We sell outdoor leisure equipment to families, schools and campsites, and customers ask for a table tennis table that can stay outside.
We need a full-size folding outdoor table tennis table, in the middle price range.

1. Playing surface to the ITTF sizes: 2,740 x 1,525 mm, 760 mm above the floor, within 5 mm.
2. Schools split the table. Each half must also stand and be usable alone.
3. It stays outdoors all year, in rain, frost and full sun.
4. Folded, the whole table must stand on 0.9 x 1.85 m of floor and be no more than 1.8 m high.
5. One adult opens and folds it without tools, and lifts with no more than 100 N at the player's end.
6. One adult rolls it over paving and short grass. Parked or in play, it must not roll away.
7. Players lean on it. It must take 300 N downward at any edge or corner without tipping, folding or bending permanently.
8. A half that is folded up must not come down when it is knocked. Releasing it takes one hand and no more than 20 N.
9. Patios are uneven. The player's ends must adjust by at least 8 mm up and down.
10. The whole table weighs no more than 90 kg, so that two people can load it on a van.
11. We plan 10,000 tables a year.
12. The net set is sold separately and is not part of this request.

Our factory makes metal and plastic leisure goods. It has laser cutting, presses and press brakes, tube and wire working, machining, welding, injection moulding, plating and powder coating, and assembly lines. Our suppliers cover sheet, tube, timber boards, laminates, castings, textiles, wheels, springs and standard fasteners.

## Design

**What the loads and limits ask for**

Each half is 1,370 x 1,525 mm and must stand alone, so each needs its own supports. The hard case is a 300 N lean at the net edge, because that edge overhangs the supports and the lean tries to fold the table. The lift limit of 100 N pulls the other way: it wants a light top, balanced near its pivot.

**Two tables that park face to face**

One shared trolley with both tops hinged to it would save four casters, but then neither half works alone. I make two equal halves, each with a tilting top on a four-caster trolley.

The trolley's two caster beams are 780 mm long with their plugs. Parked in line, the two halves' beams would lie end to end and take 1,560 mm. Pushing one half 110 mm sideways lets the beams lie side by side. The footprint is then 2 x 390 + 110 = 890 mm deep, and 1,641 mm wide over the corner guards.

On its casters alone, a folded half would tip at a pull of 47 to 68 N at its upper edge, depending on how they trail. So each beam end carries a fixed anti-tip foot, 390 mm from the post and 15 mm off the ground: a 30 x 15 mm tube with a plastic cap. Before a foot lands, the half tilts 4 to 7 degrees. With its centre of gravity about 800 mm up, that brings the weight up to 15 / 130 x 800 = 92 mm nearer to the foot. Tipping then takes at least 420 N x (390 - 92) / 1,600 = 78 N, and 87 N with the casters trailing inward.

**Where the top pivots**

A pivot at the net edge would make the folded half 731 + 1,370 = 2,101 mm high. I put it 496 mm from that edge, so the folded height is 1,608 mm and the part beyond the pivot balances some of the weight. It can't go much further: the folded net edge is already only 23 mm above the caster beams.

Gas springs would cut the lifting force, but they add cost and seals that stand in the rain. I leave them out and make the net rail of 2 mm wall, since weight there helps the lift.

**Legs that find the floor by themselves**

Loose legs would need a third hand. Here the post, top, leg and a link form a near-parallelogram: arms of 290 and 293 mm, and a link of 652 mm between centres. The top turns 89 degrees and the legs arrive upright.

The post, link and leg stand side by side, each stepped inward by a 15 mm nylon spacer, so painted tubes never rub. These joints turn on M8 bolts, which are plain through every tube wall; the short thread begins inside the nut's washer.

**The brace that stops a lean from folding it**

A lean at the net edge tries to lift the legs. With no help from the top's weight, the links pull 300 x 496 / 290 = 513 N, or 257 N each. This puts 257 x 293 / 198 = 380 N of compression in each folding brace between leg and top.

A brace is two 20 x 4 mm steel bars, 409 mm between end pins. It buckles at about 1,320 N. The bars lie in different planes, so the thrust also bends them, to about 130 MPa at the elbow hole. DC01 is sure to hold only 140 MPa, but the top's weight takes at least 62 of the lean's 149 N m off the braces. In 3 mm strip the buckling load falls to 560 N and that stress passes 500 MPa, so 3 mm fails.

The elbow is pressed 3.3 degrees past centre, where a clasp on one bar meets the other's edge. Two disc springs give the elbow friction, so one person can free the first elbow, walk round and free the second.

The half doesn't tip. With the net-side wheels trailing inward, the lean's moment is 300 N x 0.323 m = 97 N m. The weight resists with about 420 N x 0.385 m = 162 N m.

**Holding a top upright**

A loose pin can be forgotten. I use a gate latch: a 6 mm rod loop on the trolley's crossbar enters a flared mouth on the top, lifts a hook and is caught. A pull on the top draws the hook further shut. The mouth is 10 mm high, so the rod may sit 2 mm high or low.

The spring gives 250 N mm at rest, and the lever's tail is 78 mm from its pin, so release starts at 3.2 N and ends near 6 N. On an uneven patio an anti-tip foot may already touch the ground. A free-standing half then tips at a horizontal pull of 420 N x 0.39 m / 1.6 m = 102 N at the upper edge. The latch sees 102 x 874 / 311 = 287 N, and I design it for 300 N. The loop's two legs are 25 mm long, with a section modulus of 21.2 mm³ each, and bend to 300 x 25 / (2 x 21.2) = 177 MPa, under the steel's 235 MPa.

**A panel and frame for rain and sun**

Timber board swells. A 6 mm resin laminate would do, at about 17.5 kg a half. Two 0.5 mm coated aluminium skins on a 5 mm polyethylene core weigh 15.3 kg, and every kilogram counts in the lift.

In the sun the skins grow more than the steel frame: 11e-6 x 762 mm x 50 K = 0.4 mm at each side. So the panel is bonded with 1 mm foam tape, not screwed.

The frame is welded S235 tube. Aprons are 50 x 20 mm, rails mostly 30 x 15 mm, and legs, posts and beams 40 mm square. Walls are 1.2 mm, and 2 mm for posts, stubs, crossbar and net rail. Tubes that are welded shut have vent holes, and the middle rail drains through the net rail.

The net rail covers only 10 mm of the pivot rails' 30 mm high ends. The rest would be an open tube end that can cut. A plug would be gripped on three sides only, so a 2 mm steel plate with a 4 mm drain hole is welded on. The leg panel's long edges would cut too, so they are hemmed, outward so that no water stands behind the fold.

**Making 10,000 a year**

- **Tubes** are sawn from stock, drilled in jigs, MIG welded (all but the links) and powder coated. This asks for square or mitred ends, and for 8.3 mm pivot holes, since the coat takes 0.16 mm.
- **Brackets, splice channels, cranked bars and latch body** are stamped and formed in dies. Each has one thickness and bends with an inside radius of that thickness, except the clasps of the cranked bars, which are bent to 2 mm. The flat bars, the latch lever and the pivot rails' end plates are only pierced and blanked.
- **The leg panel** is sheared, hemmed and folded on the brake. The keeper and latch spring are bent from wire.
- **Skins** are laser cut, then hot-pressed onto the core.
- **Caps, plugs, guards and levelling feet** are moulded in PP, spacers and leg inserts in PA6. They need draft and even walls.
- **Pivot bolts and shoulder rivets** are cold headed and zinc plated.

I buy the 152 mm twin-wheel casters, core sheet, tape, disc springs, bumpers, blind rivets and standard fasteners.

**Order of assembly**

1. Weld and coat the top frame, leg frame, trolley frame and the beams with their anti-tip feet.
2. Snap on the corner guards, tape the frame and lay the panel against the guards.
3. Rivet on the latch; rivet the braces.
4. Press in caps, plugs and inserts; screw in the levelling feet.
5. Screw the casters to the beams, splice the beams to the posts and bolt on the links.
6. Bring the trolley in until the latch snaps shut, and the leg frame into its brackets.
7. Bolt the main pivots, legs, braces and free link ends. Roll the halves together.

**Against the brief**

1. Playing sizes: met; each panel is 1,370 x 1,525 mm, both with their gap 2,742 mm, at 760 mm once the feet have taken up the play in the pins.
2. Each half alone: met; each has four casters and two legs.
3. Weather: to be tested.
4. Folded size: met when parked as drawn; 890 x 1,641 mm of floor, 1,608 mm high.
5. Opening alone: no tools are needed, but the lift is **missed**. I estimate 118 N at the start with the elbows' friction, and about 100 N from weight alone. Stainless torsion springs, wound by the opening top, must add 25 N m at the main pivots, outside the pivot rails because the 15 mm gap beside the posts is too narrow. That leaves 118 - 25 / 0.874 = 89 N, to be measured, and 87 - 25 = 62 N m to keep the top down.
6. Rolling: to be tested. Two diagonal casters of each half have brakes.
7. Lean of 300 N: met by calculation at the middle of the net edge, where the net rail alone would bend to 300 x 1,105 / (4 x 386) = 215 MPa, under 235 MPa. The other edges and the corners are to be tested; a net corner loads one brace more than the other. If one pivot rail took it all, its bolt hole would see 300 x 496 / 565 = 263 MPa, too much. Before release, the sharing must be worked out or these rails get a 2 mm wall.
8. Latch: the release is met, at 3.2 to 6 N with one hand. Holding against a knock is to be tested.
9. Levelling: met; 10 mm in and 17 mm out.
10. Mass: about 86 kg as drawn (panels 31, steelwork 48, casters 5, fittings 2). The lift springs add about 1 kg. That makes 87 kg, or 89 kg if the pivot rails get a 2 mm wall, so the first table must be weighed.
11. Volume: the processes suit it. Price is not costed.

Some weak spots remain. A folded half on its own still tips at 78 to 87 N on level ground. That pull and the latch's 287 N both need a test, as do the feet on grass. The buyer still has to say what pull is enough. When the parked halves are rolled apart, a caster that swings round can strike the other half's anti-tip foot: it sweeps 125 mm from its stem, and the foot passes at 93 mm. The 110 mm sideways push must grow to about 145 mm; that needs a test too. Only the user's care keeps the parked playing faces apart, so the trolleys must get a stop. The ball's bounce on this panel still needs a test.

**What still lifts too heavily**

The lift springs are not in the model that follows. Their wire and coils have to be worked out, and how their fixed ends reach the posts, since the pivot rails lie between. They hold up its release, for the brief's 100 N.

design.py (build123d, millimetres) builds the pieces and their assembly, and ends with product, the parts list, where each made piece names the folder of its shop programs. Its other words: bodies: what moves as one, the first standing still; joins: how the copies of a body hold; joints: a tree, each at 0 in the pose drawn; flexible: thin and springy; stops: copies that meet at the end of a range; loops: pins that close a linkage; rolls: how it runs on the floor; springs: their two ends; order: each copy with the way it comes from, and how far; show: about six seconds of the product at work; set: formed after fitting; along: threaded on before the wire is fixed; carries: the load of its use; yearly: how many are made in a year; spec: the ratings, loads, sizes and flows of such a product. Part 1 of 2:

FILE: design.py
"""Folding outdoor table tennis table: two equal halves, latched upright and nested for storage, without the net set."""
from cmath import phase, rect
from collections import defaultdict, namedtuple
from math import acos, atan, cos, degrees, hypot, radians, sqrt, tan

from build123d import *


# Playing panel: aluminium composite sheet to the ITTF table sizes
WIDTH, LENGTH, PLAY_HEIGHT = 1525, 1370, 760
SKIN, CORE, PANEL_R = 0.5, 5, 3  # layers and blunted corners
PANEL = CORE + 2 * SKIN
TAPE_W, TAPE_T = 12, 1  # foam tape bonds the panel to every tube and lets it grow in the sun

# Top frame. _AT: from the net edge; _DEPTH: from the taped face; _X: from the centre line
WALL, HEAVY_WALL, TUBE_R = 1.2, 2, 2.5  # tube walls
APRON_W, APRON_H, APRON_AT = 20, 50, 28
RAIL_W, RAIL_H, RAIL_X = 15, 30, 552.5
FLAT_H, NET_RAIL_W, MIDDLE_W = 10, 30, 50
LEG_RAIL_AT = 1188
RAILS_AT = APRON_AT + NET_RAIL_W
PIVOT_AT, ANCHOR_AT, PIVOT_DEPTH = 496, 872, 22
HINGE_AT, HINGE_DEPTH = 1148, 24
BUMPER_AT, BUMPER_D, BUMPER_H = 980, 20, 28  # the folded leg sinks onto it by the play of its pins

# Mouldings
PLASTIC, DRAFT, FACE_DRAFT, GRIP = 1.8, 0.5, 1, 0.08  # wall, draft of fits and of seen faces, and interference
CAP_DEPTH, LINK_CAP_DEPTH, GUARD_ARM, FLANGE = 26, 14, 35, 3
PLUG_DEPTH, INSERT_DEPTH, BOSS_D, NUT_Z, DRAIN_D, DRAIN_AT = 14, 22, 22.5, -1, 3, 14
RIB_R, RIB_GRIP = 1, 0.4  # crush ribs grip the tube by this much a side
BARB_AT, BARB_W, BARB_L, BARB, BARB_HOLE = 30, 4, 6, 0.7, 8  # a corner guard snaps into a hole in each apron
SPACER_D, SPACER_L, STANDOFF_L = 14.5, 15, 33.5
FOOT_D, FOOT_TOP_D, FOOT_H, FOOT_RIM = 48, 29, 30, 3.5
FOOT_WALL, FOOT_RIB, STUD_L = 2.5, 1.8, 40
FOOT_GAP = 10

# Fasteners: M8 bolts, M10 levellers and caster screws. The powder coat takes 0.16 of each hole's play
BOLT_D, BOLT_HOLE, BOLT_AF, BOLT_HEAD_H, BOLT_PITCH = 8, 8.3, 13, 5.3, 1.25
WASHER_BORE, WASHER_D, WASHER_T, NUT_WASHER_T, PLAY, END_PLAY = 8.4, 16, 1.6, 4, 0.3, 1
M10, M10_HOLE, M10_AF, M10_PITCH, M10_NUT_H, M10_HEAD_H, M10_WASHER_T = 10, 10.5, 16, 1.5, 8.4, 6.4, 2
SPLICE_BOLT_L, SPLICE_THREAD_L = 60, 22  # DIN 931
# The pivots' bolts are plain through every wall; their short threads run out inside the nut's washer
SHANKS = {"Pivot bolt": 77, "Link bolt": 72, "Knee bolt": 92, "Anchor bolt": 55, "Hinge bolt": 52}
RUN_OUT, THREAD_L, BLANK_D, NECK_R = 2, 13, 7.2, 0.2
SHOULDER_D, SHOULDER_L = 10, 4.5  # the anchor bolt's, on which the brace turns while the nut clamps the spacer
RIVET_HEAD_D, RIVET_SET_D, RIVET_HEAD_H, RIVET_R = 10.5, 7.5, 2, 1.5
RIVET_TAIL_D = 4.5
FIXING_D, FIXING_HOLE, FIXING_PILOT = 4, 4.4, 4.3  # the latch's blind rivets

# Trolley, legs and links; the tubes step inward by one spacer each
SQUARE, BEAM_L, BEAM_TOP, STUB_L = 40, 774, 212, 84
TIP_GAP = 15  # from the ground to the anti-tip feet at the beams' ends
HOLE_END, HOLE_OFFSET = 12, 7  # pivot holes lie toward the panel, so that the capped ends swing clear of it
UPRIGHT_DROP, LEG_DROP, LINK_END = 290, 293, 26
CROSSBAR_Z = 380
CAP_W, CAP_HOLE = 44, 9.5  # the bolt clears the cap and bears on the steel
FRAME_Z = PLAY_HEIGHT - PANEL - TAPE_T
PIVOT_Z = FRAME_Z - PIVOT_DEPTH
SEAM_Z = BEAM_TOP + STUB_L
UPRIGHT_L = PIVOT_Z + HOLE_END - SEAM_Z
UPRIGHT_X = RAIL_X - RAIL_W / 2 - END_PLAY - SPACER_L - CAP_W / 2
STEP_X = SQUARE / 2 + SPACER_L + PLAY + RAIL_W / 2
LINK_X, LEG_X = UPRIGHT_X - STEP_X, UPRIGHT_X - 2 * STEP_X
LINK_CENTRES = hypot(HINGE_AT - PIVOT_AT, HINGE_DEPTH + LEG_DROP - PIVOT_DEPTH - UPRIGHT_DROP)
LEG_L = FRAME_Z - HINGE_DEPTH + HOLE_END - FLANGE - FOOT_GAP - FOOT_H

# Tubes lie along z. Holes (y, z, diameter, walls) are drilled from the +x face
Tube = namedtuple("Tube", "w h length holes mitres wall", defaults=((), (0, 0), WALL))
VENT_D, STUB_DRAIN_D = 4, 8  # tubes that are welded shut are vented; a stub drains down through its beam
VENTS = [(0, 60, VENT_D, 1)]
SPLICE_PITCH, SPLICE_HOLE = 80, 9
SLEEVE_D, SLEEVE_WALL, SLEEVE_HOLE = 14, 2.5, 14.2  # sits in both walls and takes a splice bolt's squeeze
LATCH_AT, FIXING_X, FIXING_PITCH = 196, 19, 23
FIXINGS = [(s * FIXING_X, k * FIXING_PITCH) for s in (-1, 1) for k in (-1, 0, 1)]
SIDE_APRON = Tube(APRON_W, APRON_H, LENGTH - APRON_AT - APRON_W / 2,
                  [(0, LENGTH - APRON_AT - BARB_AT, BARB_HOLE, 1)], (0, -45))
END_APRON = Tube(APRON_W, APRON_H, WIDTH - APRON_W,
                 [(0, z - APRON_W / 2, BARB_HOLE, 1) for z in (BARB_AT, WIDTH - BARB_AT)], (45, -45))
LEG_RAIL = Tube(RAIL_W, RAIL_H, WIDTH - 2 * APRON_W, VENTS)
RAIL_MOUTH = RAIL_H - FLAT_H - END_PLAY  # what the net rail leaves open of a pivot rail's end, less a gap for the weld
# The net rail's weight helps to lift the top; the middle rail drains through it
NET_RAIL = Tube(NET_RAIL_W, FLAT_H, WIDTH - 2 * APRON_W, [(0, WIDTH / 2 - APRON_W, VENT_D, 2)], wall=HEAVY_WALL)
PIVOT_RAIL = Tube(RAIL_W, RAIL_H, LEG_RAIL_AT - RAILS_AT,
                  [(RAIL_H / 2 - PIVOT_DEPTH, at - RAILS_AT, BOLT_HOLE, 2) for at in (PIVOT_AT, ANCHOR_AT)])
MIDDLE_RAIL = Tube(FLAT_H, MIDDLE_W, LEG_RAIL_AT - RAILS_AT,
                   [(x, LATCH_AT + z - RAILS_AT, FIXING_PILOT, 1) for x, z in FIXINGS])
UPRIGHT = Tube(SQUARE, SQUARE, UPRIGHT_L, [(HOLE_OFFSET, UPRIGHT_L - HOLE_END, BOLT_HOLE, 2),
               (0, UPRIGHT_L - HOLE_END - UPRIGHT_DROP, BOLT_HOLE, 2),
               (0, SPLICE_PITCH / 2, SLEEVE_HOLE, 2)], wall=HEAVY_WALL)
LEG = Tube(SQUARE, SQUARE, LEG_L,
           [(HOLE_OFFSET, LEG_L - HOLE_END, BOLT_HOLE, 2), (0, LEG_L - HOLE_END - LEG_DROP, BOLT_HOLE, 2)])
LINK = Tube(RAIL_W, RAIL_H, LINK_CENTRES + 2 * LINK_END, [(0, LINK_END + z, BOLT_HOLE, 2) for z in (0, LINK_CENTRES)])
CROSSBAR = Tube(RAIL_H, RAIL_W, 2 * UPRIGHT_X - SQUARE, VENTS, wall=HEAVY_WALL)
STUB = Tube(SQUARE, SQUARE, STUB_L, [(0, STUB_L - SPLICE_PITCH / 2, SLEEVE_HOLE, 2)], wall=HEAVY_WALL)
TIP_FOOT = Tube(RAIL_W, RAIL_H, BEAM_TOP - SQUARE - TIP_GAP - PLASTIC)
STEM_Y, STEM_HOLE = 220, 16.5  # caster stem hole
BEAM = Tube(SQUARE, SQUARE, BEAM_L, [(0, BEAM_L / 2, STUB_DRAIN_D, 2),
            *[(0, BEAM_L / 2 + y, *bore) for y in (-STEM_Y, STEM_Y) for bore in ((M10_HOLE, 2), (STEM_HOLE, 1))]])

# Sheet channels lie along z, back on y = 0, flanges toward -y; the inside radius is one thickness
Channel = namedtuple("Channel", "w depth length t")
BRACKET = Channel(50, 34, 50, 2)
SPLICE = Channel(44.6, 17, 130, 2)
LEG_PANEL = Channel(120, 20, 2 * LEG_X - SQUARE, 1)
BRACKET_R, BRACKET_HOLE, SPLICE_R, LEG_PANEL_DROP = 8, 8.4, 3, 185
HEM = 8  # depth of the leg panel's hems
BRACKET_HOLE_Z = BRACKET.length - LEG_RAIL_AT + HINGE_AT

# Folding brace: the clasp on the cranked bar's tail stops the elbow LOCK degrees past centre
BAR_W, BAR_T, BAR_END, BAR_R = 20, 4, 11, 9.5
STRAIGHT_CENTRES, TAIL, CRANK_AT, CRANK_ANGLE = 196, 35, 31, 35
CLASP_L, CLASP_R, CLASP_DEPTH = 15, 2, 16
# The elbow rivet's shoulder presses two opposed disc springs on a nylon washer: a freed elbow stays freed
ELBOW_D, ELBOW_WASHER, ELBOW_WASHER_T = 6, (6.4, 18), 1.6
DISC_D, DISC_BORE, DISC_T, DISC_FREE, DISC_FITTED = 12.5, 6.2, 0.35, 0.8, 0.6  # DIN 2093 C 12.5, about 130 N when fitted
TOGGLE = 0.25  # the straight brace is this much too long, so that it fills its span when past centre
GIVE = 0.07  # degrees by which the frame yields while the elbow is pressed through centre
ELBOW_GAP = ELBOW_WASHER_T + 2 * DISC_FITTED
CLASP_GAP = BAR_T + 2 * ELBOW_GAP
STRAIGHT_X = RAIL_X - RAIL_W / 2 - STANDOFF_L - WASHER_T - SHOULDER_L / 2
CRANKED_X = LINK_X + RAIL_W / 2 + SPACER_L + 2 * PLAY + BAR_T / 2
CRANK = STRAIGHT_X - BAR_T - ELBOW_GAP - CRANKED_X
CRANK_RUN = CRANK / tan(radians(CRANK_ANGLE))
LOCK = degrees(atan(CLASP_R / TAIL))
BRACE_SPAN = hypot(HINGE_DEPTH + LEG_DROP - PIVOT_DEPTH, HINGE_AT + HOLE_OFFSET - ANCHOR_AT)
CRANKED_CENTRES = BRACE_SPAN + TOGGLE - STRAIGHT_CENTRES

# Storage latch. Outlines are (y, z, corner radius) from the middle of its seat on the rail
LATCH_L, LATCH_DEPTH, LATCH_T, LATCH_R, LEVER_T = 60, 36, 1.5, 3, 3
LATCH_GAP = 14.5
LEVER_PIN, LEVER_PIN_D, LEVER_HOLE, LEVER_LIFT, LEVER_X = (-9, -12), 7, 7.4, 35.2, -5.4
KEEPER_D, KEEPER_W, KEEPER_H, KEEPER_R, KEEPER_Y = 6, 42, 25, 9, 3
ROOF, JAW, THROAT = -6, -16, -18.3  # the mouth takes a keeper that stands 2 high or low
MOUTH = [(-LATCH_DEPTH, 1, 0), (-31, 1, 3), (-25, ROOF, 3), (THROAT, ROOF, 3), (THROAT, JAW, 3), (-25, JAW, 3),
         (-32.5, -23, 2), (-32.5, -LATCH_L / 2, 0), (-LATCH_DEPTH, -LATCH_L / 2, 0)]  # the jaw is open in front
# The hook bars the whole mouth. It has a ramp in front and an undercut face behind, which a pull draws shut
HOOK = [(-33.9, -2, 2), (-36, -6, 2), (-32, -12, 15), (-26.5, JAW, 1.5), (-24.7, JAW, 1), (-26.2, -5.5, 2),
        (-16.5, -5.5, 2), (-16.5, -19.5, 7)]
LEVER = [(-1.5, -19.5, 7), (-1.5, -9, 7), (-22.3, 15, 20), (-30.5, 34, 40), (-47, 57, 2), (-51, 54, 2),
         (-33.9, 30.5, 2), *HOOK]
# Its torsion spring lies on the rail and hooks behind the lever, wound up by PRELOAD degrees to 250 N mm
WIRE_D, COIL_R, COIL_PITCH, COIL_ANGLE, PRELOAD = 1.6, 5, 1.65, 1964, 43
SPRING_LEG, SPRING_BEND_R, SPRING_TIP, SPRING_X, SPRING_LEAN = 20, 3.2, 1, 6.3, 9.4

# Shoulder rivets: diameter and length of the shoulder, and the sheet that the tail is set on
ELBOW_RIVET = (ELBOW_D, BAR_T + ELBOW_GAP, BAR_T)
LEVER_RIVET = (LEVER_PIN_D, LATCH_T + LATCH_GAP, LATCH_T)

# Bought 6 inch twin-wheel caster. The pedal's outline is (y, z, corner radius) from its pin
WHEEL_D, WHEEL_W, WHEEL_R, WHEEL_GAP, TRAIL, HUB_D, HUB_T = 152, 26, 4, 40, 40, 40, 3
TYRE_D, RIM_D, DISH, SPOKE_W, SPOKE_RIB, SPOKE_RECESS, WINDOW_R = 134, 120, 12, 40, 4.5, 9, 6
BODY_W, HOOD_R, NECK_D, COLLAR_AF, COLLAR_H = 34, 28, 26, 22, 4
STEM_D, STEM_L, STEM_THREAD_L, AXLE_D, LUG_W, LUG_D = 16, 40, 25, 12, 20, 14
PEDAL_PIN, PEDAL_PIN_D, PEDAL_W, SHOE, SHOE_R = (84, 34), 5, 72, (-3, -17), 3
PEDAL = [(-6, -17, 0), (0, -17, 0), (7, 1, 5), (28, 8, 3), (26, 17, 3), (3, 16, 6), (-8, 34, 30), (-27, 42, 2),
         (-29, 37, 2), (-12, 28, 25), (-7, 6, 10)]
CASTER_H = BEAM_TOP - SQUARE
STEM_TOP = CASTER_H - WHEEL_D / 2

# Storage: each top leans a little toward its legs, well short of its balance; the halves stand NEST apart and SHIFT aside
LEAN, NEST, SHIFT = 1, 110, 110
NET_GAP = 2  # between the opened halves
STEER = 0.02  # the rear half is pushed into line along a flat arc of this angle
CASTER_POSES = {("front", "left"): [(0, 0), (180, 10)], ("front", "right"): [(0, 60), (0, 20)],  # swivel, turn of the wheels
                ("rear", "left"): [(0, 0), (180, 0)], ("rear", "right"): [(0, 0), (180, 0)]}
SWING = 90 - LEAN
PART = 2 * (PIVOT_AT + HOLE_OFFSET) + NET_GAP - NEST

UP = (Align.CENTER, Align.CENTER, Align.MIN)
DOWN = (Align.CENTER, Align.CENTER, Align.MAX)


def rounded(corners):
    with BuildSketch() as outline:
        Polygon(*[corner[:2] for corner in corners], align=None)
        for x, y, radius in corners:
            if radius:
                fillet(outline.vertices().sort_by_distance((x, y))[0], radius)
    return outline.sketch


def bent_strip(t, *middle):
    """A strip seen on edge, bent to an inside radius of one thickness."""
    with BuildSketch() as edge:
        for side in Side.LEFT, Side.RIGHT:
            with BuildLine():
                FilletPolyline(*middle, radius=1.5 * t)
                offset(amount=t / 2, side=side)
            make_face()
    return edge.sketch


# ---- Panel
def layer(thickness):
    with BuildPart() as sheet:
        with BuildSketch():
            RectangleRounded(WIDTH, LENGTH, PANEL_R)
        extrude(amount=thickness)
    return sheet.part


def make_skin():
    return layer(SKIN)


def make_core():
    return layer(CORE)


def make_bonding_tape():
    across, end = WIDTH - APRON_W, LENGTH - APRON_W / 2
    net, leg = APRON_AT + NET_RAIL_W / 2, LEG_RAIL_AT + RAIL_W / 2
    with BuildPart() as tape:  # butted strips off one roll, drawn as one
        with BuildSketch(Plane.XZ):
            with Locations((0, net), (0, leg), (0, end)):
                Rectangle(across + TAPE_W, TAPE_W)
            for pitch, count, to in (across, 2, end), (RAIL_X, 3, leg):
                with Locations((0, (net + to) / 2)), GridLocations(pitch, 0, count, 1):
                    Rectangle(TAPE_W, to - net)
        extrude(amount=-TAPE_T)
    return tape.part


# ---- Tubes
def tube(size):
    with BuildPart() as cut:
        with BuildSketch(Plane.XY.offset(-size.w)):
            RectangleRounded(size.w, size.h, TUBE_R)
            offset(amount=-size.wall, mode=Mode.SUBTRACT)
        extrude(amount=size.length + 2 * size.w)
        for z, mitre, keep in zip((0, size.length), size.mitres, (Keep.TOP, Keep.BOTTOM)):
            split(bisect_by=Plane(Pos(0, 0, z) * Rot(0, -mitre, 0)), keep=keep)
        for y, z, d, walls in size.holes:
            with Locations(Plane.YZ.offset(size.w / 2) * Pos(y, z)):
                Hole(d / 2, size.w * walls / 2)
    return cut.part


def make_side_apron():
    return tube(SIDE_APRON)


def make_end_apron():
    return tube(END_APRON)


def make_leg_rail():
    return tube(LEG_RAIL)


def make_net_rail():
    return tube(NET_RAIL)


def make_pivot_rail():
    return tube(PIVOT_RAIL)


def make_middle_rail():
    return tube(MIDDLE_RAIL)


def make_upright():
    return tube(UPRIGHT)


def make_crossbar():
    return tube(CROSSBAR)


def make_stub():
    return tube(STUB)


def make_beam():
    return tube(BEAM)


def make_tip_foot():
    return tube(TIP_FOOT)


def make_leg():
    return tube(LEG)


def make_link():
    return tube(LINK)


def make_sleeve():
    with BuildPart() as sleeve:
        Cylinder(SLEEVE_D / 2, SQUARE)
        Hole(SLEEVE_D / 2 - SLEEVE_WALL)
    return sleeve.part


# ---- Sheet and wire
def channel(size):
    with BuildPart() as bent:
        with BuildSketch() as section:
            Rectangle(size.w, size.depth, align=(Align.CENTER, Align.MAX))
            fillet(section.vertices().group_by(Axis.Y)[-1], 2 * size.t)
            with Locations((0, -size.t - size.depth)):
                RectangleRounded(size.w - 2 * size.t, 2 * size.depth, size.t, mode=Mode.SUBTRACT)
        extrude(amount=size.length)
    return bent.part


def make_leg_bracket():
    with BuildPart() as bracket:
        add(channel(BRACKET))
        fillet(bracket.edges().filter_by(Axis.X).group_by(Axis.Y)[0].group_by(Axis.Z)[0], BRACKET_R)
        with Locations(Plane.YZ * Pos(-HINGE_DEPTH, BRACKET_HOLE_Z)):
            Hole(BRACKET_HOLE / 2)
    return bracket.part


def make_splice():
    with BuildPart() as splice:
        add(channel(SPLICE))
        fillet(splice.edges().filter_by(Axis.X).group_by(Axis.Y)[0], SPLICE_R)
        with Locations(Plane.XZ * Pos(0, SPLICE.length / 2)), GridLocations(0, SPLICE_PITCH, 1, 2):
            Hole(SPLICE_HOLE / 2)
    return splice.part


def make_leg_panel():
    w, depth, length, t = LEG_PANEL
    with BuildPart() as panel:
        add(channel(LEG_PANEL._replace(depth=depth - 2 * t)))
        with BuildSketch():  # open hems, turned outward so that they hold no water
            for s in -1, 1:
                with Locations((s * (w / 2 + t), 2 * t - depth)):
                    Circle(2 * t)
                    Circle(t, mode=Mode.SUBTRACT)
                    Rectangle(4 * t, 2 * t, align=(Align.CENTER, Align.MIN), mode=Mode.SUBTRACT)
                with Locations((s * (w / 2 + 2.5 * t), 2 * t - depth)):
                    Rectangle(t, HEM - 2 * t, align=(Align.CENTER, Align.MIN))
        extrude(amount=length)
    return panel.part


def make_rail_end():
    with BuildPart() as plate:
        with BuildSketch():
            RectangleRounded(RAIL_W, RAIL_MOUTH, TUBE_R)
            Circle(VENT_D / 2, mode=Mode.SUBTRACT)
        extrude(amount=-BRACKET.t)
    return plate.part


def make_straight_bar():
    with BuildPart() as bar:
        with BuildSketch(Plane.YZ):
            with Locations((0, STRAIGHT_CENTRES / 2)):
                RectangleRounded(BAR_W, STRAIGHT_CENTRES + 2 * BAR_END, BAR_R)
            Circle((SHOULDER_D + PLAY) / 2, mode=Mode.SUBTRACT)
            with Locations((0, STRAIGHT_CENTRES)):
                Circle((ELBOW_D + PLAY) / 2, mode=Mode.SUBTRACT)
        extrude(amount=BAR_T / 2, both=True)
    return bar.part


def make_right_cranked_bar():
    tip = CRANKED_CENTRES + TAIL
    with BuildPart() as bar:
        with BuildSketch(Plane.XZ):
            add(bent_strip(BAR_T, (0, -BAR_END), (0, CRANK_AT), (CRANK, CRANK_AT + CRANK_RUN), (CRANK, tip)))
        extrude(amount=BAR_W / 2, both=True)
        fillet(bar.edges().filter_by(Axis.X).group_by(Axis.Z)[0], BAR_R)
        with BuildSketch(Plane(origin=(CRANK + (BAR_T + CLASP_GAP) / 2, -BAR_W / 2 - CLASP_R - BAR_T, tip))) as clasp:
            Rectangle(CLASP_GAP + 2 * BAR_T, CLASP_DEPTH, align=(Align.CENTER, Align.MIN))
            fillet(clasp.vertices().group_by(Axis.Y)[0], CLASP_R + BAR_T)
            with Locations((0, BAR_T + CLASP_DEPTH)):
                RectangleRounded(CLASP_GAP, 2 * CLASP_DEPTH, CLASP_R, mode=Mode.SUBTRACT)
        extrude(amount=-CLASP_L)
        for z, d in (0, BOLT_HOLE), (CRANKED_CENTRES, RIVET_TAIL_D + PLAY):
            with Locations(Plane.YZ * Pos(0, z)):
                Hole(d / 2)
    return bar.part


def make_left_cranked_bar():
    return mirror(make_right_cranked_bar(), Plane.YZ)

def make_latch_body():
    cheek, base, front = (LATCH_GAP + LATCH_T) / 2, -LATCH_T / 2, LATCH_T / 2 - LATCH_DEPTH
    with BuildPart() as body:
        with BuildSketch():
            add(bent_strip(LATCH_T, (-MIDDLE_W / 2, base), (-cheek, base), (-cheek, front), (cheek, front), (cheek, base),
                           (MIDDLE_W / 2, base)))
        extrude(amount=LATCH_L / 2, both=True)
        corners = body.edges().filter_by(Axis.Y).group_by(Axis.X)
        fillet(corners[0] + corners[-1], LATCH_R)
        with BuildSketch(Plane.YZ):
            add(rounded(MOUTH))
            with Locations(LEVER_PIN):
                Circle((RIVET_TAIL_D + PLAY) / 2)
        extrude(amount=LATCH_GAP, both=True, mode=Mode.SUBTRACT)
        with Locations(Plane.YZ.offset(LATCH_GAP) * Pos(*LEVER_PIN)):
            Hole((LEVER_PIN_D + PLAY) / 2, LATCH_GAP)
        with Locations(Plane.XZ), Locations(*FIXINGS):
            Hole(FIXING_HOLE / 2)
    return body.part


def make_latch_lever():
    with BuildPart() as lever:
        with BuildSketch(Plane.YZ):
            add(rounded(LEVER))
            with Locations(LEVER_PIN):
                Circle(LEVER_HOLE / 2, mode=Mode.SUBTRACT)
        extrude(amount=LEVER_T / 2, both=True)
    return lever.part


def make_keeper():
    with BuildPart() as keeper:
        with BuildLine(Plane.XZ):
            FilletPolyline((-KEEPER_W / 2, -KEEPER_H), (-KEEPER_W / 2, 0), (KEEPER_W / 2, 0), (KEEPER_W / 2, -KEEPER_H),
                           radius=KEEPER_R)
        with BuildSketch(Plane(origin=(-KEEPER_W / 2, 0, -KEEPER_H))):
            Circle(KEEPER_D / 2)
        sweep()
    return keeper.part


def spring_path():
    with BuildLine() as path:
        coil = Helix(COIL_PITCH, COIL_PITCH * COIL_ANGLE / 360, COIL_R)
        start, end = Vector(0, 1), Vector(0, 1).rotate(Axis.Z, COIL_ANGLE)
        tail = Line(coil @ 0 - start * SPRING_LEG, coil @ 0)
        leg = Line(coil @ 1, coil @ 1 + end * SPRING_LEG)
        bend = TangentArc(leg @ 1, leg @ 1 + (end + (0, 0, 1)) * SPRING_BEND_R, tangent=end)
        tip = Line(bend @ 1, bend @ 1 + (0, 0, SPRING_TIP))
    return Wire([tail, coil, leg, bend, tip])


def make_latch_spring():
    path = spring_path()
    with BuildPart() as spring:
        with BuildSketch(path ^ 0):
            Circle(WIRE_D / 2)
        sweep(path=path)
    return spring.part

# ---- Headed pieces. The head bears on z = 0; half sections (r, z, corner radius) run from the tip up
def bolt_section(shank, shoulder=0):
    r, corner, flat = BOLT_D / 2, 0.6 * BOLT_AF, 0.48 * BOLT_AF
    neck = [(r, -shoulder, NECK_R), (SHOULDER_D / 2, -shoulder, 0), (SHOULDER_D / 2, 0, 0)] if shoulder else [(r, 0, NECK_R)]
    return [(0, -shank - RUN_OUT - THREAD_L, 0), (BLANK_D / 2, -shank - RUN_OUT - THREAD_L, 0),
            (BLANK_D / 2, BOLT_PITCH - shank - RUN_OUT, 0), (r, -shank, 0), *neck, (corner, 0, 0),
            (corner, BOLT_HEAD_H - (corner - flat) * tan(radians(30)), 0), (flat, BOLT_HEAD_H, 0), (0, BOLT_HEAD_H, 0)]


def short_thread_bolt(shank, shoulder=0):
    with BuildPart() as bolt:
        with BuildSketch(Plane.XZ):
            add(rounded(bolt_section(shank, shoulder)))
            with Locations((0, -shank - RUN_OUT)):
                Rectangle(BOLT_D / 2, THREAD_L, align=(Align.MIN, Align.MAX))
        revolve()
        with BuildSketch():
            RegularPolygon(BOLT_AF / 2, 6, major_radius=False)
        extrude(amount=2 * shank, both=True, mode=Mode.INTERSECT)
    return bolt.part


def make_pivot_bolt():
    return short_thread_bolt(SHANKS["Pivot bolt"])


def make_link_bolt():
    return short_thread_bolt(SHANKS["Link bolt"])


def make_knee_bolt():
    return short_thread_bolt(SHANKS["Knee bolt"])


def make_hinge_bolt():
    return short_thread_bolt(SHANKS["Hinge bolt"])


def make_anchor_bolt():
    return short_thread_bolt(SHANKS["Anchor bolt"], SHOULDER_L)


def rivet_section(d, shoulder, tail):
    return [(0, -shoulder - tail, 0), (RIVET_TAIL_D / 2, -shoulder - tail, 0), (RIVET_TAIL_D / 2, -shoulder, 0),
            (d / 2, -shoulder, 0), (d / 2, 0, 0), (RIVET_HEAD_D / 2, 0, 0), (RIVET_HEAD_D / 2, RIVET_HEAD_H, RIVET_R),
            (0, RIVET_HEAD_H, 0)]


def shoulder_rivet(d, shoulder, sheet):
    with BuildPart() as rivet:
        with BuildSketch(Plane.XZ):
            add(rounded(rivet_section(d, shoulder, sheet)))
            with Locations((0, -shoulder - sheet)):
                Rectangle(RIVET_SET_D / 2, RIVET_HEAD_H, align=(Align.MIN, Align.MAX))
        revolve()
        fillet(rivet.edges().sort_by(Axis.Z)[0], RIVET_R)
    return rivet.part


def make_elbow_rivet():
    return shoulder_rivet(*ELBOW_RIVET)


def make_lever_rivet():
    return shoulder_rivet(*LEVER_RIVET)


# ---- Mouldings. Caps and plugs seat on z = 0, with the tube above
def crush_ribs(w, h, length):
    """Two pointed ribs on each side of a rectangle."""
    with BuildPart() as rib:
        with BuildSketch(Plane.XZ):
            Polygon((0, 0), (RIB_R, 0), (RIB_R - length * tan(radians(DRAFT)), length - 2 * RIB_R), (RIB_R / 3, length),
                    (0, length), align=None)
        revolve()
    return [at * rib.part for at in (*GridLocations(w, h / 2, 2, 2), *GridLocations(w / 3, h, 2, 2))]


def cap(size, depth):
    with BuildPart() as sleeve:
        with BuildSketch(Plane.XY.offset(-PLASTIC)):
            RectangleRounded(size.w - GRIP + 2 * PLASTIC, size.h - GRIP + 2 * PLASTIC, TUBE_R + PLASTIC)
        extrude(amount=depth + PLASTIC, taper=-DRAFT)
        fillet(sleeve.edges().group_by(Axis.Z)[0], PLASTIC / 2)
        with BuildSketch():
            RectangleRounded(size.w - GRIP, size.h - GRIP, TUBE_R - GRIP / 2)
        extrude(amount=depth, taper=-DRAFT, mode=Mode.SUBTRACT)
    return sleeve.part


def plug(size, depth):
    with BuildPart() as bung:
        with BuildSketch():
            RectangleRounded(size.w, size.h, TUBE_R)
        extrude(amount=-FLANGE)
        fillet(bung.edges().group_by(Axis.Z)[0], FLANGE / 3)
        for inset, taper, mode in (WALL - GRIP / 2, DRAFT, Mode.ADD), (WALL + PLASTIC, -DRAFT, Mode.SUBTRACT):
            with BuildSketch():
                RectangleRounded(size.w - 2 * inset, size.h - 2 * inset, TUBE_R - WALL + GRIP / 2)
            extrude(amount=depth, taper=taper, mode=mode)
        fillet(bung.edges(Select.LAST).group_by(Axis.Z)[0], PLASTIC / 2)
        inset = WALL + RIB_R - RIB_GRIP
        add(crush_ribs(size.w - 2 * inset, size.h - 2 * inset, depth - RIB_R))
    return bung.part


def make_pivot_cap():
    with BuildPart() as sleeve:
        add(cap(LEG, CAP_DEPTH))
        with Locations(Plane.YZ * Pos(HOLE_OFFSET, HOLE_END)):
            Hole(CAP_HOLE / 2)
    return sleeve.part


def make_link_cap():
    outset = RIB_R - RIB_GRIP
    with BuildPart() as sleeve:
        add(cap(LINK, LINK_CAP_DEPTH))
        add(crush_ribs(LINK.w + 2 * outset, LINK.h + 2 * outset, LINK_CAP_DEPTH - RIB_R))
    return sleeve.part


def make_beam_plug():
    return plug(BEAM, PLUG_DEPTH)


def make_apron_plug():
    return plug(SIDE_APRON, PLUG_DEPTH)


def make_leg_insert():
    with BuildPart() as insert:
        add(plug(LEG, INSERT_DEPTH))
        with BuildSketch():
            Circle(BOSS_D / 2)
            for turn in -45, 45:
                Rectangle(hypot(1, 1) * (SQUARE - 2 * WALL - 1.5 * PLASTIC), PLASTIC, rotation=turn)
        extrude(amount=NUT_Z + M10_NUT_H + FLANGE, taper=DRAFT)
        add(Pos(0, 0, NUT_Z) * make_insert_nut(), mode=Mode.SUBTRACT)  # ISO 4032 M10, moulded in
        Hole(M10_HOLE / 2)
        with PolarLocations(DRAIN_AT, 4):
            Hole(DRAIN_D / 2)
    return insert.part


def make_foot():
    flare = (FOOT_D - FOOT_TOP_D) / 2 / FOOT_H
    boss_z, roof_z = FOOT_H - M10_HEAD_H - 2 * FOOT_WALL, FOOT_H - 2 * FOOT_WALL
    with BuildPart() as foot:
        for turn in 0, 60, 120:  # ribs
            with BuildSketch(-Plane.XY.offset(roof_z)):
                Rectangle(FOOT_D, FOOT_RIB, rotation=turn)
            extrude(amount=roof_z, taper=DRAFT)
        Cone(FOOT_D / 2 - FOOT_WALL / 2, FOOT_TOP_D / 2 - FOOT_WALL / 2, FOOT_H, align=UP, mode=Mode.INTERSECT)
        with BuildSketch(Plane.XZ):
            Polygon((0, FOOT_H), (0, boss_z), (BOSS_D / 2 - 0.5, boss_z), (BOSS_D / 2, roof_z),
                    (FOOT_D / 2 - FOOT_WALL - flare * roof_z, roof_z), (FOOT_D / 2 - FOOT_WALL, 0), (FOOT_D / 2, 0),
                    (FOOT_D / 2 - FOOT_RIM * tan(radians(FACE_DRAFT)), FOOT_RIM), (FOOT_TOP_D / 2, FOOT_H), align=None)
        revolve()
        add(STUD_IN_FOOT * make_foot_stud(), mode=Mode.SUBTRACT)
    return foot.part


GUARD_H = APRON_H + TAPE_T + PANEL
BARB_Z = (APRON_H - sqrt(BARB_HOLE ** 2 - BARB_W ** 2) + PLAY) / 2


def guard_block():
    arm, across = GUARD_ARM + PLASTIC, APRON_W + 2 * PLASTIC
    with BuildPart() as block:
        with BuildSketch(Plane(origin=(-PLASTIC, -PLASTIC, -PLASTIC))):
            add(rounded([(0, 0, PLASTIC), (arm, 0, 0), (arm, across, 0), (across, across, PLASTIC), (across, arm, 0),
                         (0, arm, 0)]))
        extrude(amount=PLASTIC + GUARD_H, taper=-FACE_DRAFT)
    return block.part


def make_corner_guard():
    root, tip = APRON_W + PLASTIC / 2, APRON_W - BARB
    with BuildPart() as guard:
        add(guard_block())
        with BuildSketch():
            Rectangle(2 * GUARD_ARM, APRON_W - GRIP, align=Align.MIN)
            Rectangle(APRON_W - GRIP, 2 * GUARD_ARM, align=Align.MIN)
        extrude(amount=GUARD_H, taper=-FACE_DRAFT, mode=Mode.SUBTRACT)
        with Locations((0, 0, APRON_H - PLAY)):  # the inner walls end under the panel
            Box(2 * GUARD_ARM, 2 * GUARD_ARM, 2 * PANEL, align=Align.MIN, mode=Mode.SUBTRACT)
        for plane in Plane.XZ.offset(-BARB_AT), Plane.YZ.offset(BARB_AT):
            with BuildSketch(plane):
                Polygon((tip, BARB_Z), (root, BARB_Z), (root, BARB_Z + BARB_L), (tip, BARB_Z + BARB_L / 4), align=None)
            extrude(amount=BARB_W / 2, both=True)
    return guard.part


def spacer(length):
    with BuildPart() as bush:
        with BuildSketch():
            Circle(SPACER_D / 2)
            Circle(BOLT_HOLE / 2, mode=Mode.SUBTRACT)
        extrude(amount=length / 2, taper=DRAFT)
        mirror(about=Plane.XY)
    return bush.part


def make_spacer():
    return spacer(SPACER_L)


def make_long_spacer():
    return spacer(STANDOFF_L)


# ---- Bought caster, about the middle of its axle; the stem stands at y = TRAIL
def make_caster_stem():
    with BuildPart() as stem:
        with BuildSketch():
            RegularPolygon(COLLAR_AF / 2, 6, major_radius=False)
        extrude(amount=-COLLAR_H)
        Cylinder(STEM_D / 2, STEM_L, align=DOWN)
        with Locations((0, 0, SQUARE - WALL)):  # the shank reaches the beam's upper wall, which the screw clamps
            Cylinder(STEM_D / 2, SQUARE - WALL, align=DOWN)
            Hole(M10 / 2, STEM_THREAD_L)
    return stem.part


def make_caster_body():
    with BuildPart() as body:
        with BuildSketch(Plane.YZ):
            Circle(HUB_D / 2)
            with Locations((0, WHEEL_D / 4), (TRAIL, WHEEL_D / 4)):
                Circle(HOOD_R)
            make_hull()
        extrude(amount=BODY_W / 2, both=True)
        Cylinder(AXLE_D, WHEEL_GAP - 2 * PLAY, rotation=(0, 90, 0))
        with Locations((0, TRAIL, STEM_TOP - COLLAR_H)):
            Cylinder(NECK_D / 2, STEM_L, align=DOWN)
            Hole((STEM_D + PLAY) / 2, STEM_L)
        with Locations(Plane.YZ):
            Hole((AXLE_D + PLAY) / 2)
    return body.part


def make_braked_caster_body():
    with BuildPart() as body:
        add(make_caster_body())
        with BuildSketch(Plane.YZ):
            SlotCenterPoint((PEDAL_PIN[0] - LUG_W / 2, PEDAL_PIN[1]), PEDAL_PIN, LUG_D)
            with Locations(PEDAL_PIN):
                Circle(PEDAL_PIN_D / 2, mode=Mode.SUBTRACT)
        extrude(amount=LUG_W / 2, both=True)
    return body.part


def make_twin_wheel():
    face, back = Plane.YZ.offset(WHEEL_GAP / 2 + WHEEL_W), Plane.YZ.offset(WHEEL_GAP / 2)
    with BuildPart() as twin:
        with BuildSketch(face):
            Circle(WHEEL_D / 2)
        extrude(amount=-WHEEL_W)
        fillet(twin.edges().filter_by(GeomType.CIRCLE), WHEEL_R)
        with BuildSketch(face):
            Circle(TYRE_D / 2)
        extrude(amount=-HUB_T / 2, mode=Mode.SUBTRACT)
        with BuildSketch(back):
            Circle(TYRE_D / 2)
            Circle(HUB_D / 2, mode=Mode.SUBTRACT)
        extrude(amount=DISH, mode=Mode.SUBTRACT)
        with BuildSketch(face) as windows:
            Circle(RIM_D / 2)
            with PolarLocations(RIM_D / 2, 3, -90):
                Rectangle(RIM_D, SPOKE_W, mode=Mode.SUBTRACT)
            fillet(windows.vertices().filter_by(lambda corner: abs(corner.Y) > 1), WINDOW_R)
        extrude(amount=-WHEEL_W, mode=Mode.SUBTRACT)
        with BuildSketch(face):
            with PolarLocations(RIM_D / 4, 3, -90):
                SlotOverall(RIM_D / 2, SPOKE_W - 2 * SPOKE_RIB)
            Circle(HUB_D / 2, mode=Mode.SUBTRACT)
        extrude(amount=-SPOKE_RECESS, mode=Mode.SUBTRACT)
        with BuildSketch(back):
            Circle(AXLE_D / 2)
        extrude(amount=-WHEEL_GAP / 2)
        mirror(about=Plane.YZ)
    return twin.part


def make_hub_cap():
    with BuildPart() as hub:
        Cylinder(HUB_D / 2, HUB_T, align=UP)
        fillet(hub.edges().sort_by(Axis.Z)[-1], HUB_T / 2)
    return hub.part


def make_brake_pedal():
    with BuildPart() as pedal:
        with BuildSketch(Plane.YZ):
            add(rounded(PEDAL))
            with Locations(SHOE):
                Circle(SHOE_R)
            Circle(PEDAL_PIN_D / 2 + 0.1, mode=Mode.SUBTRACT)
        extrude(amount=PEDAL_W / 2, both=True)
        with Locations((0, 0, LUG_D * 0.8)):
            Box(LUG_W + 2 * PLAY, 2 * LUG_D, 3 * LUG_D, align=DOWN, mode=Mode.SUBTRACT)
    return pedal.part


def make_pedal_pin():
    with BuildPart() as pin:
        Cylinder(PEDAL_PIN_D / 2, PEDAL_W + 1, rotation=(0, 90, 0))
    return pin.part


# ---- Standard parts
STUD_IN_FOOT = Pos(0, 0, FOOT_H - FOOT_WALL) * Rot(180, 0, 0)


def make_button_screw(d, length):
    with BuildPart() as screw:
        with BuildSketch(Plane.XZ):
            with BuildLine():
                rim, crown = (0.875 * d, 0.08 * d), (0.35 * d, 0.55 * d)
                Polyline(crown, (0, crown[1]), (0, -length), (d / 2, -length), (d / 2, 0), (rim[0], 0), rim)
                RadiusArc(crown, rim, 0.8 * d)
            make_face()
        revolve()
        with BuildSketch(Plane.XY.offset(crown[1])):
            RegularPolygon(0.3 * d, 6, major_radius=False)
        extrude(amount=-0.35 * d, mode=Mode.SUBTRACT)
    return screw.part


def make_blind_rivet(d, grip):
    with BuildPart() as rivet:
        with BuildSketch(Plane.XZ):
            add(rounded([(d / 4, -grip - 0.7 * d, 0), (0.7 * d, -grip - 0.7 * d, d / 4), (0.7 * d, -grip - 0.05 * d, 0),
                         (d / 2, -grip, 0), (d / 2, 0, 0), (d, 0, 0), (0.8 * d, 0.3 * d, d / 2), (d / 4, 0.3 * d, 0)]))
        revolve()
    return rivet.part


def make_bolt(length, d=BOLT_D, flats=BOLT_AF, head=BOLT_HEAD_H):
    with BuildPart() as bolt:
        with BuildSketch():
            RegularPolygon(flats / 2, 6, major_radius=False)
        extrude(amount=head)
        Cylinder(d / 2, length, align=DOWN)
    return bolt.part


def make_foot_stud():
    return make_bolt(STUD_L, M10, M10_AF, M10_HEAD_H)


def make_nut(d, flats, height, collar=0):
    with BuildPart() as nut:
        with BuildSketch():
            RegularPolygon(flats / 2, 6, major_radius=False)
        extrude(amount=height)
        Cylinder(0.45 * flats, height + collar, align=UP)
        Hole(d / 2)
    return nut.part


def make_insert_nut():
    return make_nut(M10, M10_AF, M10_NUT_H)


def make_washer(bore, outside, thickness):
    with BuildPart() as washer:
        Cylinder(outside / 2, thickness, align=UP)
        Hole(bore / 2)
    return washer.part


def make_disc_spring():
    with BuildPart() as disc:  # at its free height
        with BuildSketch(Plane.XZ):
            Polygon((DISC_BORE / 2, 0), (DISC_D / 2, DISC_FREE - DISC_T), (DISC_D / 2, DISC_FREE), (DISC_BORE / 2, DISC_T),
                    align=None)
        revolve()
    return disc.part


def make_bumper():
    with BuildPart() as bumper:
        Cone(0.42 * BUMPER_D, BUMPER_D / 2, BUMPER_H, align=DOWN)
    return bumper.part


# ---- The linkage in storage, seen from the side; a point is y + z j
def angle(a, b, opposite):
    """Between the sides a and b of a triangle, in radians."""
    return acos((a * a + b * b - opposite * opposite) / (2 * a * b))


def apex(p, from_p, q, from_q):
    """The point at these distances from p and q, left of the line from p to q."""
    return p + rect(from_p, phase(q - p) + angle(from_p, abs(q - p), from_q))


def pose(p, way):
    """Origin at p, z along way."""
    return Pos(0, p.real, p.imag) * Rot(degrees(phase(way)) - 90, 0, 0)


def on_top(depth, at):
    return PIVOT + complex(PIVOT_DEPTH - depth, at - PIVOT_AT) * rect(1, radians(LEAN))


PIVOT, LINK_PIN = complex(HOLE_OFFSET, PIVOT_Z), complex(0, PIVOT_Z - UPRIGHT_DROP)
HINGE, ANCHOR = on_top(HINGE_DEPTH, HINGE_AT), on_top(PIVOT_DEPTH, ANCHOR_AT)
KNEE = apex(LINK_PIN, LINK_CENTRES, HINGE, hypot(HOLE_OFFSET, LEG_DROP))
ELBOW = apex(KNEE, CRANKED_CENTRES, ANCHOR, STRAIGHT_CENTRES)
ELBOW_LOCKED = degrees(angle(STRAIGHT_CENTRES, CRANKED_CENTRES, abs(KNEE - ANCHOR))) - 180 - LOCK
SHOE_ARM, PIN_ARM = complex(*SHOE), complex(*PEDAL_PIN)
PEDAL_THROW = degrees(phase(SHOE_ARM / -PIN_ARM) - angle(abs(SHOE_ARM), abs(PIN_ARM), WHEEL_D / 2 + SHOE_R))

# ---- Assembly, in the order of work. A half is built with x across it and its legs toward -y
X, Y, Z = Vector(1, 0, 0), Vector(0, 1, 0), Vector(0, 0, 1)
SIDES = {"left": -1, "right": 1}
ACROSS, FLIP = Rot(0, 90, 0), Rot(0, 180, 0)
places, bodies = defaultdict(list), {"front trolley": []}
joins, joints, loops, stops, springs, wheels = [], [], [], [], [], []
rolled_back, lined_up = {"part.slide": PART}, {"part.turn": STEER}


def pin(s, x, p):
    """On side s at the linkage point p, z outward."""
    return Pos(s * x, p.real, p.imag) * Rot(0, s * 90, 0)


def unlatched(half):
    return {"part.slide": PART, f"{half} latch": LEVER_LIFT}

class Group:
    """A sub-assembly, built in its own frame: it records each copy's place, body, joins and way in."""

    def __init__(self, name, frame, body=None):
        self.name, self.frame, self.body, self.steps = name, frame, body or name, []

    def turned(self, way):
        return (self.frame * Pos(way)).position - self.frame.position

    def step(self, names, way, travel, then=None):
        if then is None:
            self.steps.append({"put": names, "from": self.turned(way), "travel": travel})
        else:
            self.steps.append({"put": names, "path": [self.turned(way * travel), self.turned(then)]})

    def copy(self, piece, at, body=None):
        places[piece].append(self.frame * at)
        name = f"{piece}-{len(places[piece])}"
        bodies.setdefault(body or self.body, []).append(name)
        return name

    def put(self, piece, at, way=Z, join=None, to=(), body=None, travel=120, then=None):
        name = self.copy(piece, at, body)
        self.step([name], way, travel, then)
        joins.extend([name, other, join] for other in to)
        return name

    def take(self, group, way, travel=250):
        self.steps.append({"group": group.name, "steps": group.steps})
        self.step(["@" + group.name], way, travel)

    def bolt(self, piece, s, p, head_x, nut_x, body=None, under_head=("Washer",), under_nut=("Nut washer", NUT_WASHER_T)):
        """A bolt and its lock nut, with their washers; a head on the inside is brought in from the front."""
        head = pin(s, head_x, p) * (Pos() if head_x > nut_x else FLIP)
        nut = head * Pos(0, 0, -abs(head_x - nut_x)) * FLIP
        for k, name in enumerate([*under_head, piece]):
            self.put(name, head * Pos(0, 0, k * WASHER_T), head.z_axis.direction, body=body, travel=200,
                     then=None if head_x > nut_x else -150 * Y)
        washer, thickness = under_nut
        for name, z in (washer, 0), ("Lock nut", thickness):
            self.put(name, nut * Pos(0, 0, z), nut.z_axis.direction, body=body, travel=25)

    def axis(self, at):
        return {"at": (self.frame * at).position, "axis": (self.frame * at).x_axis.direction}

    def joint(self, on, moves, at, **more):
        joints.append({"name": moves, "type": "hinge", "on": on, "moves": moves, **self.axis(at), **more})

def build_top(half, frame):
    top = Group(f"{half} top", frame * pose(on_top(0, 0), ANCHOR - PIVOT))
    start = APRON_W - WIDTH / 2
    rails = [top.put("Leg rail", Pos(start, -RAIL_H / 2, LEG_RAIL_AT + RAIL_W / 2) * ACROSS)]
    long = [top.put("Middle rail", Pos(0, -FLAT_H / 2, RAILS_AT) * Rot(0, 0, -90), -Z, "weld", rails)]  # MIG, in a jig
    for s in -1, 1:
        long.append(top.put("Pivot rail", Pos(s * RAIL_X, -RAIL_H / 2, RAILS_AT), -Z, "weld", rails))
        top.put("Leg bracket", Pos(s * LEG_X, 0, LEG_RAIL_AT - BRACKET.length), -Z, "weld", rails)
    rails.append(top.put("Net rail", Pos(start, -FLAT_H / 2, APRON_AT + NET_RAIL_W / 2) * ACROSS, -Z, "weld", long))
    for s, rail in zip((-1, 1), long[1:]):
        top.put("Rail end", Pos(s * RAIL_X, RAIL_MOUTH / 2 - RAIL_H, RAILS_AT), -Z, "weld", [rail])
    ends = [Pos(s * (WIDTH - APRON_W) / 2, -APRON_H / 2, APRON_AT) * Rot(0, 0, 90 + s * 90) for s in (-1, 1)]
    aprons = [top.put("Side apron", at, s * X, "weld", rails) for s, at in zip((-1, 1), ends)]
    end = top.put("End apron", Pos(-END_APRON.length / 2, -APRON_H / 2, LENGTH - APRON_W / 2) * ACROSS, Z, "weld", aprons)
    for at, apron in zip(ends, aprons):
        top.put("Apron plug", at, -Z, "press", [apron])

    for s, apron in zip((-1, 1), aprons):  # the guards go on first and locate the panel
        top.put("Corner guard", Pos(s * WIDTH / 2, -APRON_H, LENGTH) * Rot(-90, 0, 45 + s * 45), -Y, "snap", [apron, end])
    tape = top.put("Bonding tape", Pos(), Y, "glue", [*rails, *long, *aprons, end])
    panel, flat = Group(f"{half} panel", top.frame, top.body), Pos(0, TAPE_T, LENGTH / 2) * Rot(-90, 0, 0)
    back = panel.put("Back skin", flat, Y, "glue", [tape])
    core = panel.put("Core", flat * Pos(0, 0, SKIN), Y, "glue", [back])
    panel.put("Playing skin", flat * Pos(0, 0, SKIN + CORE), Y, "glue", [core])
    top.take(panel, Y)
    for s in -1, 1:
        top.put("Bumper", Pos(s * LEG_X, TAPE_T, BUMPER_AT) * Rot(-90, 0, 0), -Y, "glue", [back])

    latch, seat = Group(f"{half} latch", top.frame, top.body), Pos(0, -FLAT_H, LATCH_AT)
    body = latch.put("Latch body", seat)
    lever = latch.put("Latch lever", seat * Pos(LEVER_X, 0, 0), Y, body=latch.name)
    coil = seat * Location(Plane((SPRING_X, *LEVER_PIN), x_dir=Y, z_dir=-X)) * Rot(0, 0, SPRING_LEAN)
    tips = [(top.frame * coil * Pos(spring_path() @ end)).position for end in (0, 1)]
    spring = latch.put("Latch spring", coil, Y)
    springs.append({"copy": spring, "from": [top.body, tips[0]], "to": [latch.name, tips[1]]})
    latch.put("Lever rivet", seat * pin(1, LATCH_GAP / 2 + LATCH_T, complex(*LEVER_PIN)), X, "stake", [body])
    top.take(latch, -Y)
    for x, z in FIXINGS:
        top.put("Latch rivet", seat * Pos(x, -LATCH_T, z) * Rot(90, 0, 0), -Y)
    top.joint(top.body, latch.name, seat * Pos(0, *LEVER_PIN) * FLIP, range=[0, LEVER_LIFT])
    stops.append({"joint": latch.name, "at": 0, "between": [lever, body]})
    stops.append({"joint": latch.name, "at": LEVER_LIFT, "between": [lever, long[0]]})
    return top, body, lever


def build_trolley(half, frame):
    trolley = Group(f"{half} trolley", frame)
    bar = trolley.put("Crossbar", Pos(-CROSSBAR.length / 2, 0, CROSSBAR_Z) * ACROSS)
    keeper = trolley.put("Keeper", Pos(0, KEEPER_Y, CROSSBAR_Z + CROSSBAR.w / 2 + KEEPER_H), Z, "weld", [bar])
    uprights = [trolley.put("Upright", Pos(s * UPRIGHT_X, 0, SEAM_Z), s * X, "weld", [bar]) for s in (-1, 1)]
    for s, upright in zip((-1, 1), uprights):  # tacked and dressed flush
        trolley.put("Sleeve", Pos(s * UPRIGHT_X, 0, SEAM_Z + SPLICE_PITCH / 2) * ACROSS, s * X, "weld", [upright])
    for s, upright in zip((-1, 1), uprights):
        trolley.put("Pivot cap", Pos(s * UPRIGHT_X, 0, SEAM_Z + UPRIGHT_L) * FLIP, Z, "press", [upright])
    return trolley, keeper


def build_legs(half, frame):
    legs = Group(f"{half} legs", frame * pose(HINGE, (HINGE - KNEE) / complex(LEG_DROP, -HOLE_OFFSET)))
    panel = legs.put("Leg panel", Pos(-LEG_PANEL.length / 2, -HOLE_OFFSET - LEG_PANEL.depth / 2, -LEG_PANEL_DROP)
                     * ACROSS * Rot(0, 0, 180))
    ends = [Pos(s * LEG_X, -HOLE_OFFSET, HOLE_END - LEG_L) for s in (-1, 1)]
    tubes = [legs.put("Leg", at, s * X, "weld", [panel]) for s, at in zip((-1, 1), ends)]
    for side, at, leg in zip(SIDES, ends, tubes):
        legs.put("Pivot cap", at * Pos(0, 0, LEG_L) * FLIP, Z, "press", [leg])
        socket = Group(f"{half} {side} insert", legs.frame * at, legs.body)
        insert = socket.put("Leg insert", Pos(), Z, "overmould", [socket.put("Insert nut", Pos(0, 0, NUT_Z))])
        legs.take(socket, -Z)
        joins.append([insert, leg, "press"])
        foot = Group(f"{half} {side} leveller", legs.frame * at * Pos(0, 0, -FLANGE - FOOT_GAP - FOOT_H))
        foot.put("Foot", Pos(), -Z, "overmould", [foot.put("Foot stud", STUD_IN_FOOT)])
        legs.take(foot, -Z)
        foot.joint(legs.body, foot.body, ACROSS, type="screw", pitch=M10_PITCH, comes_out=True,
                   range=[-360 * FOOT_GAP / M10_PITCH, 360 * (STUD_L - FOOT_GAP) / M10_PITCH])
    legs.joint(f"{half} top", legs.body, Pos())
    return legs


def build_link(half, side, frame):
    link = Group(f"{half} {side} link", frame * Pos(SIDES[side] * LINK_X, 0, 0) * pose(LINK_PIN, KNEE - LINK_PIN))
    bar = link.put("Link", Pos(0, 0, -LINK_END))
    link.put("Link cap", Pos(0, 0, -LINK_END), -Z, "press", [bar])
    link.put("Link cap", Pos(0, 0, LINK_CENTRES + LINK_END) * FLIP, Z, "press", [bar])
    link.joint(f"{half} trolley", link.body, Pos())
    loops.append({"between": [link.body, f"{half} legs"], **link.axis(Pos(0, 0, LINK_CENTRES))})
    return link


def build_brace(half, side, frame):
    s, brace, elbow = SIDES[side], Group(f"{half} {side} brace", frame), f"{half} {side} elbow"
    anchor = Pos(s * STRAIGHT_X, 0, 0) * pose(ANCHOR, ELBOW - ANCHOR)
    knee = Pos(s * CRANKED_X, 0, 0) * pose(KNEE, ELBOW - KNEE)
    straight = brace.put("Straight bar", anchor)
    inner = pin(s, STRAIGHT_X - BAR_T / 2, ELBOW) * FLIP
    washer = brace.put("Elbow washer", inner, -s * X)
    waist = inner * Pos(0, 0, ELBOW_WASHER_T + DISC_FITTED)
    discs = [brace.put("Disc spring", at, -s * X, body=elbow) for at in (waist * FLIP, waist)]
    cranked = brace.put(f"{side.title()} cranked bar", knee, -s * X, body=elbow)
    brace.put("Elbow rivet", pin(s, STRAIGHT_X + BAR_T / 2, ELBOW), s * X, "stake", [cranked], body=elbow)
    brace.joint(f"{half} top", brace.body, anchor)
    brace.joint(brace.body, elbow, anchor * Pos(0, 0, STRAIGHT_CENTRES), range=[ELBOW_LOCKED, 0], after=unlatched(half),
                holds_by=[discs[0], washer])  # a hand presses it past centre onto the clasp, and back before folding
    stops.append({"joint": elbow, "at": ELBOW_LOCKED, "between": [cranked, straight]})
    loops.append({"between": [elbow, f"{half} legs"], **brace.axis(knee)})
    return brace


def build_beam(half, side, frame):
    s = SIDES[side]
    base = Group(f"{half} {side} beam", frame * Pos(s * UPRIGHT_X, 0, 0), f"{half} trolley")
    lying = Pos(0, -BEAM_L / 2, BEAM_TOP - SQUARE / 2) * Rot(-90, 0, 90)
    beam = base.put("Beam", lying)
    stub = base.put("Stub", Pos(0, 0, BEAM_TOP), Z, "weld", [beam])
    ends = [Pos(0, e * (BEAM_L - RAIL_W) / 2, TIP_GAP + PLASTIC) * Rot(0, 0, 90) for e in (-1, 1)]
    feet = [base.put("Tip foot", at, -Z, "weld", [beam]) for at in ends]
    base.put("Sleeve", Pos(0, 0, SEAM_Z - SPLICE_PITCH / 2) * ACROSS, s * X, "weld", [stub])  # tacked and dressed flush
    base.put("Beam plug", lying, -Y, "press", [beam])
    base.put("Beam plug", lying * Pos(0, 0, BEAM_L) * FLIP, Y, "press", [beam])
    for at, foot in zip(ends, feet):
        base.put("Link cap", at, -Z, "press", [foot])
    for end, e, (swivel, spin) in zip(("outer", "inner"), (-1, 1), CASTER_POSES[half, side]):
        caster, wheel, brake = (f"{half} {side} {end} {word}" for word in ("caster", "wheel", "brake"))
        stem = Pos(0, e * STEM_Y, CASTER_H)
        axle = stem * Rot(0, 0, swivel) * Pos(0, -TRAIL, -STEM_TOP)
        body = base.copy("Braked caster body" if e == s else "Caster body", axle, caster)
        twin = base.copy("Twin wheel", axle * Rot(spin, 0, 0), wheel)
        unit = [base.copy("Caster stem", stem), body, twin]
        unit += [base.copy("Hub cap", axle * pin(k, WHEEL_GAP / 2 + WHEEL_W - HUB_T / 2, 0j), wheel) for k in (-1, 1)]
        base.joint(base.body, caster, stem * ACROSS, after={"part.slide": PART})
        base.joint(caster, wheel, axle)
        wheels.append([wheel, twin])
        if e == s:  # two diagonal casters have a pedal, which its own detent keeps pressed on the treads
            at = axle * Pos(0, *PEDAL_PIN)
            unit += [base.copy("Pedal pin", at, caster), base.copy("Brake pedal", at, brake)]
            base.joint(caster, brake, at * FLIP, range=[0, PEDAL_THROW], holds_by=[unit[-1], body])
            stops.append({"joint": brake, "at": PEDAL_THROW, "between": [unit[-1], twin]})
        if half == "rear":
            rolled_back[wheel], lined_up[caster] = degrees(2 * PART / WHEEL_D) * cos(radians(swivel)), 90 - swivel
        base.step(unit, -Z, 100)
        base.put("Caster washer", stem * Pos(0, 0, SQUARE))
        base.put("Caster screw", stem * Pos(0, 0, SQUARE + M10_WASHER_T))
    return base
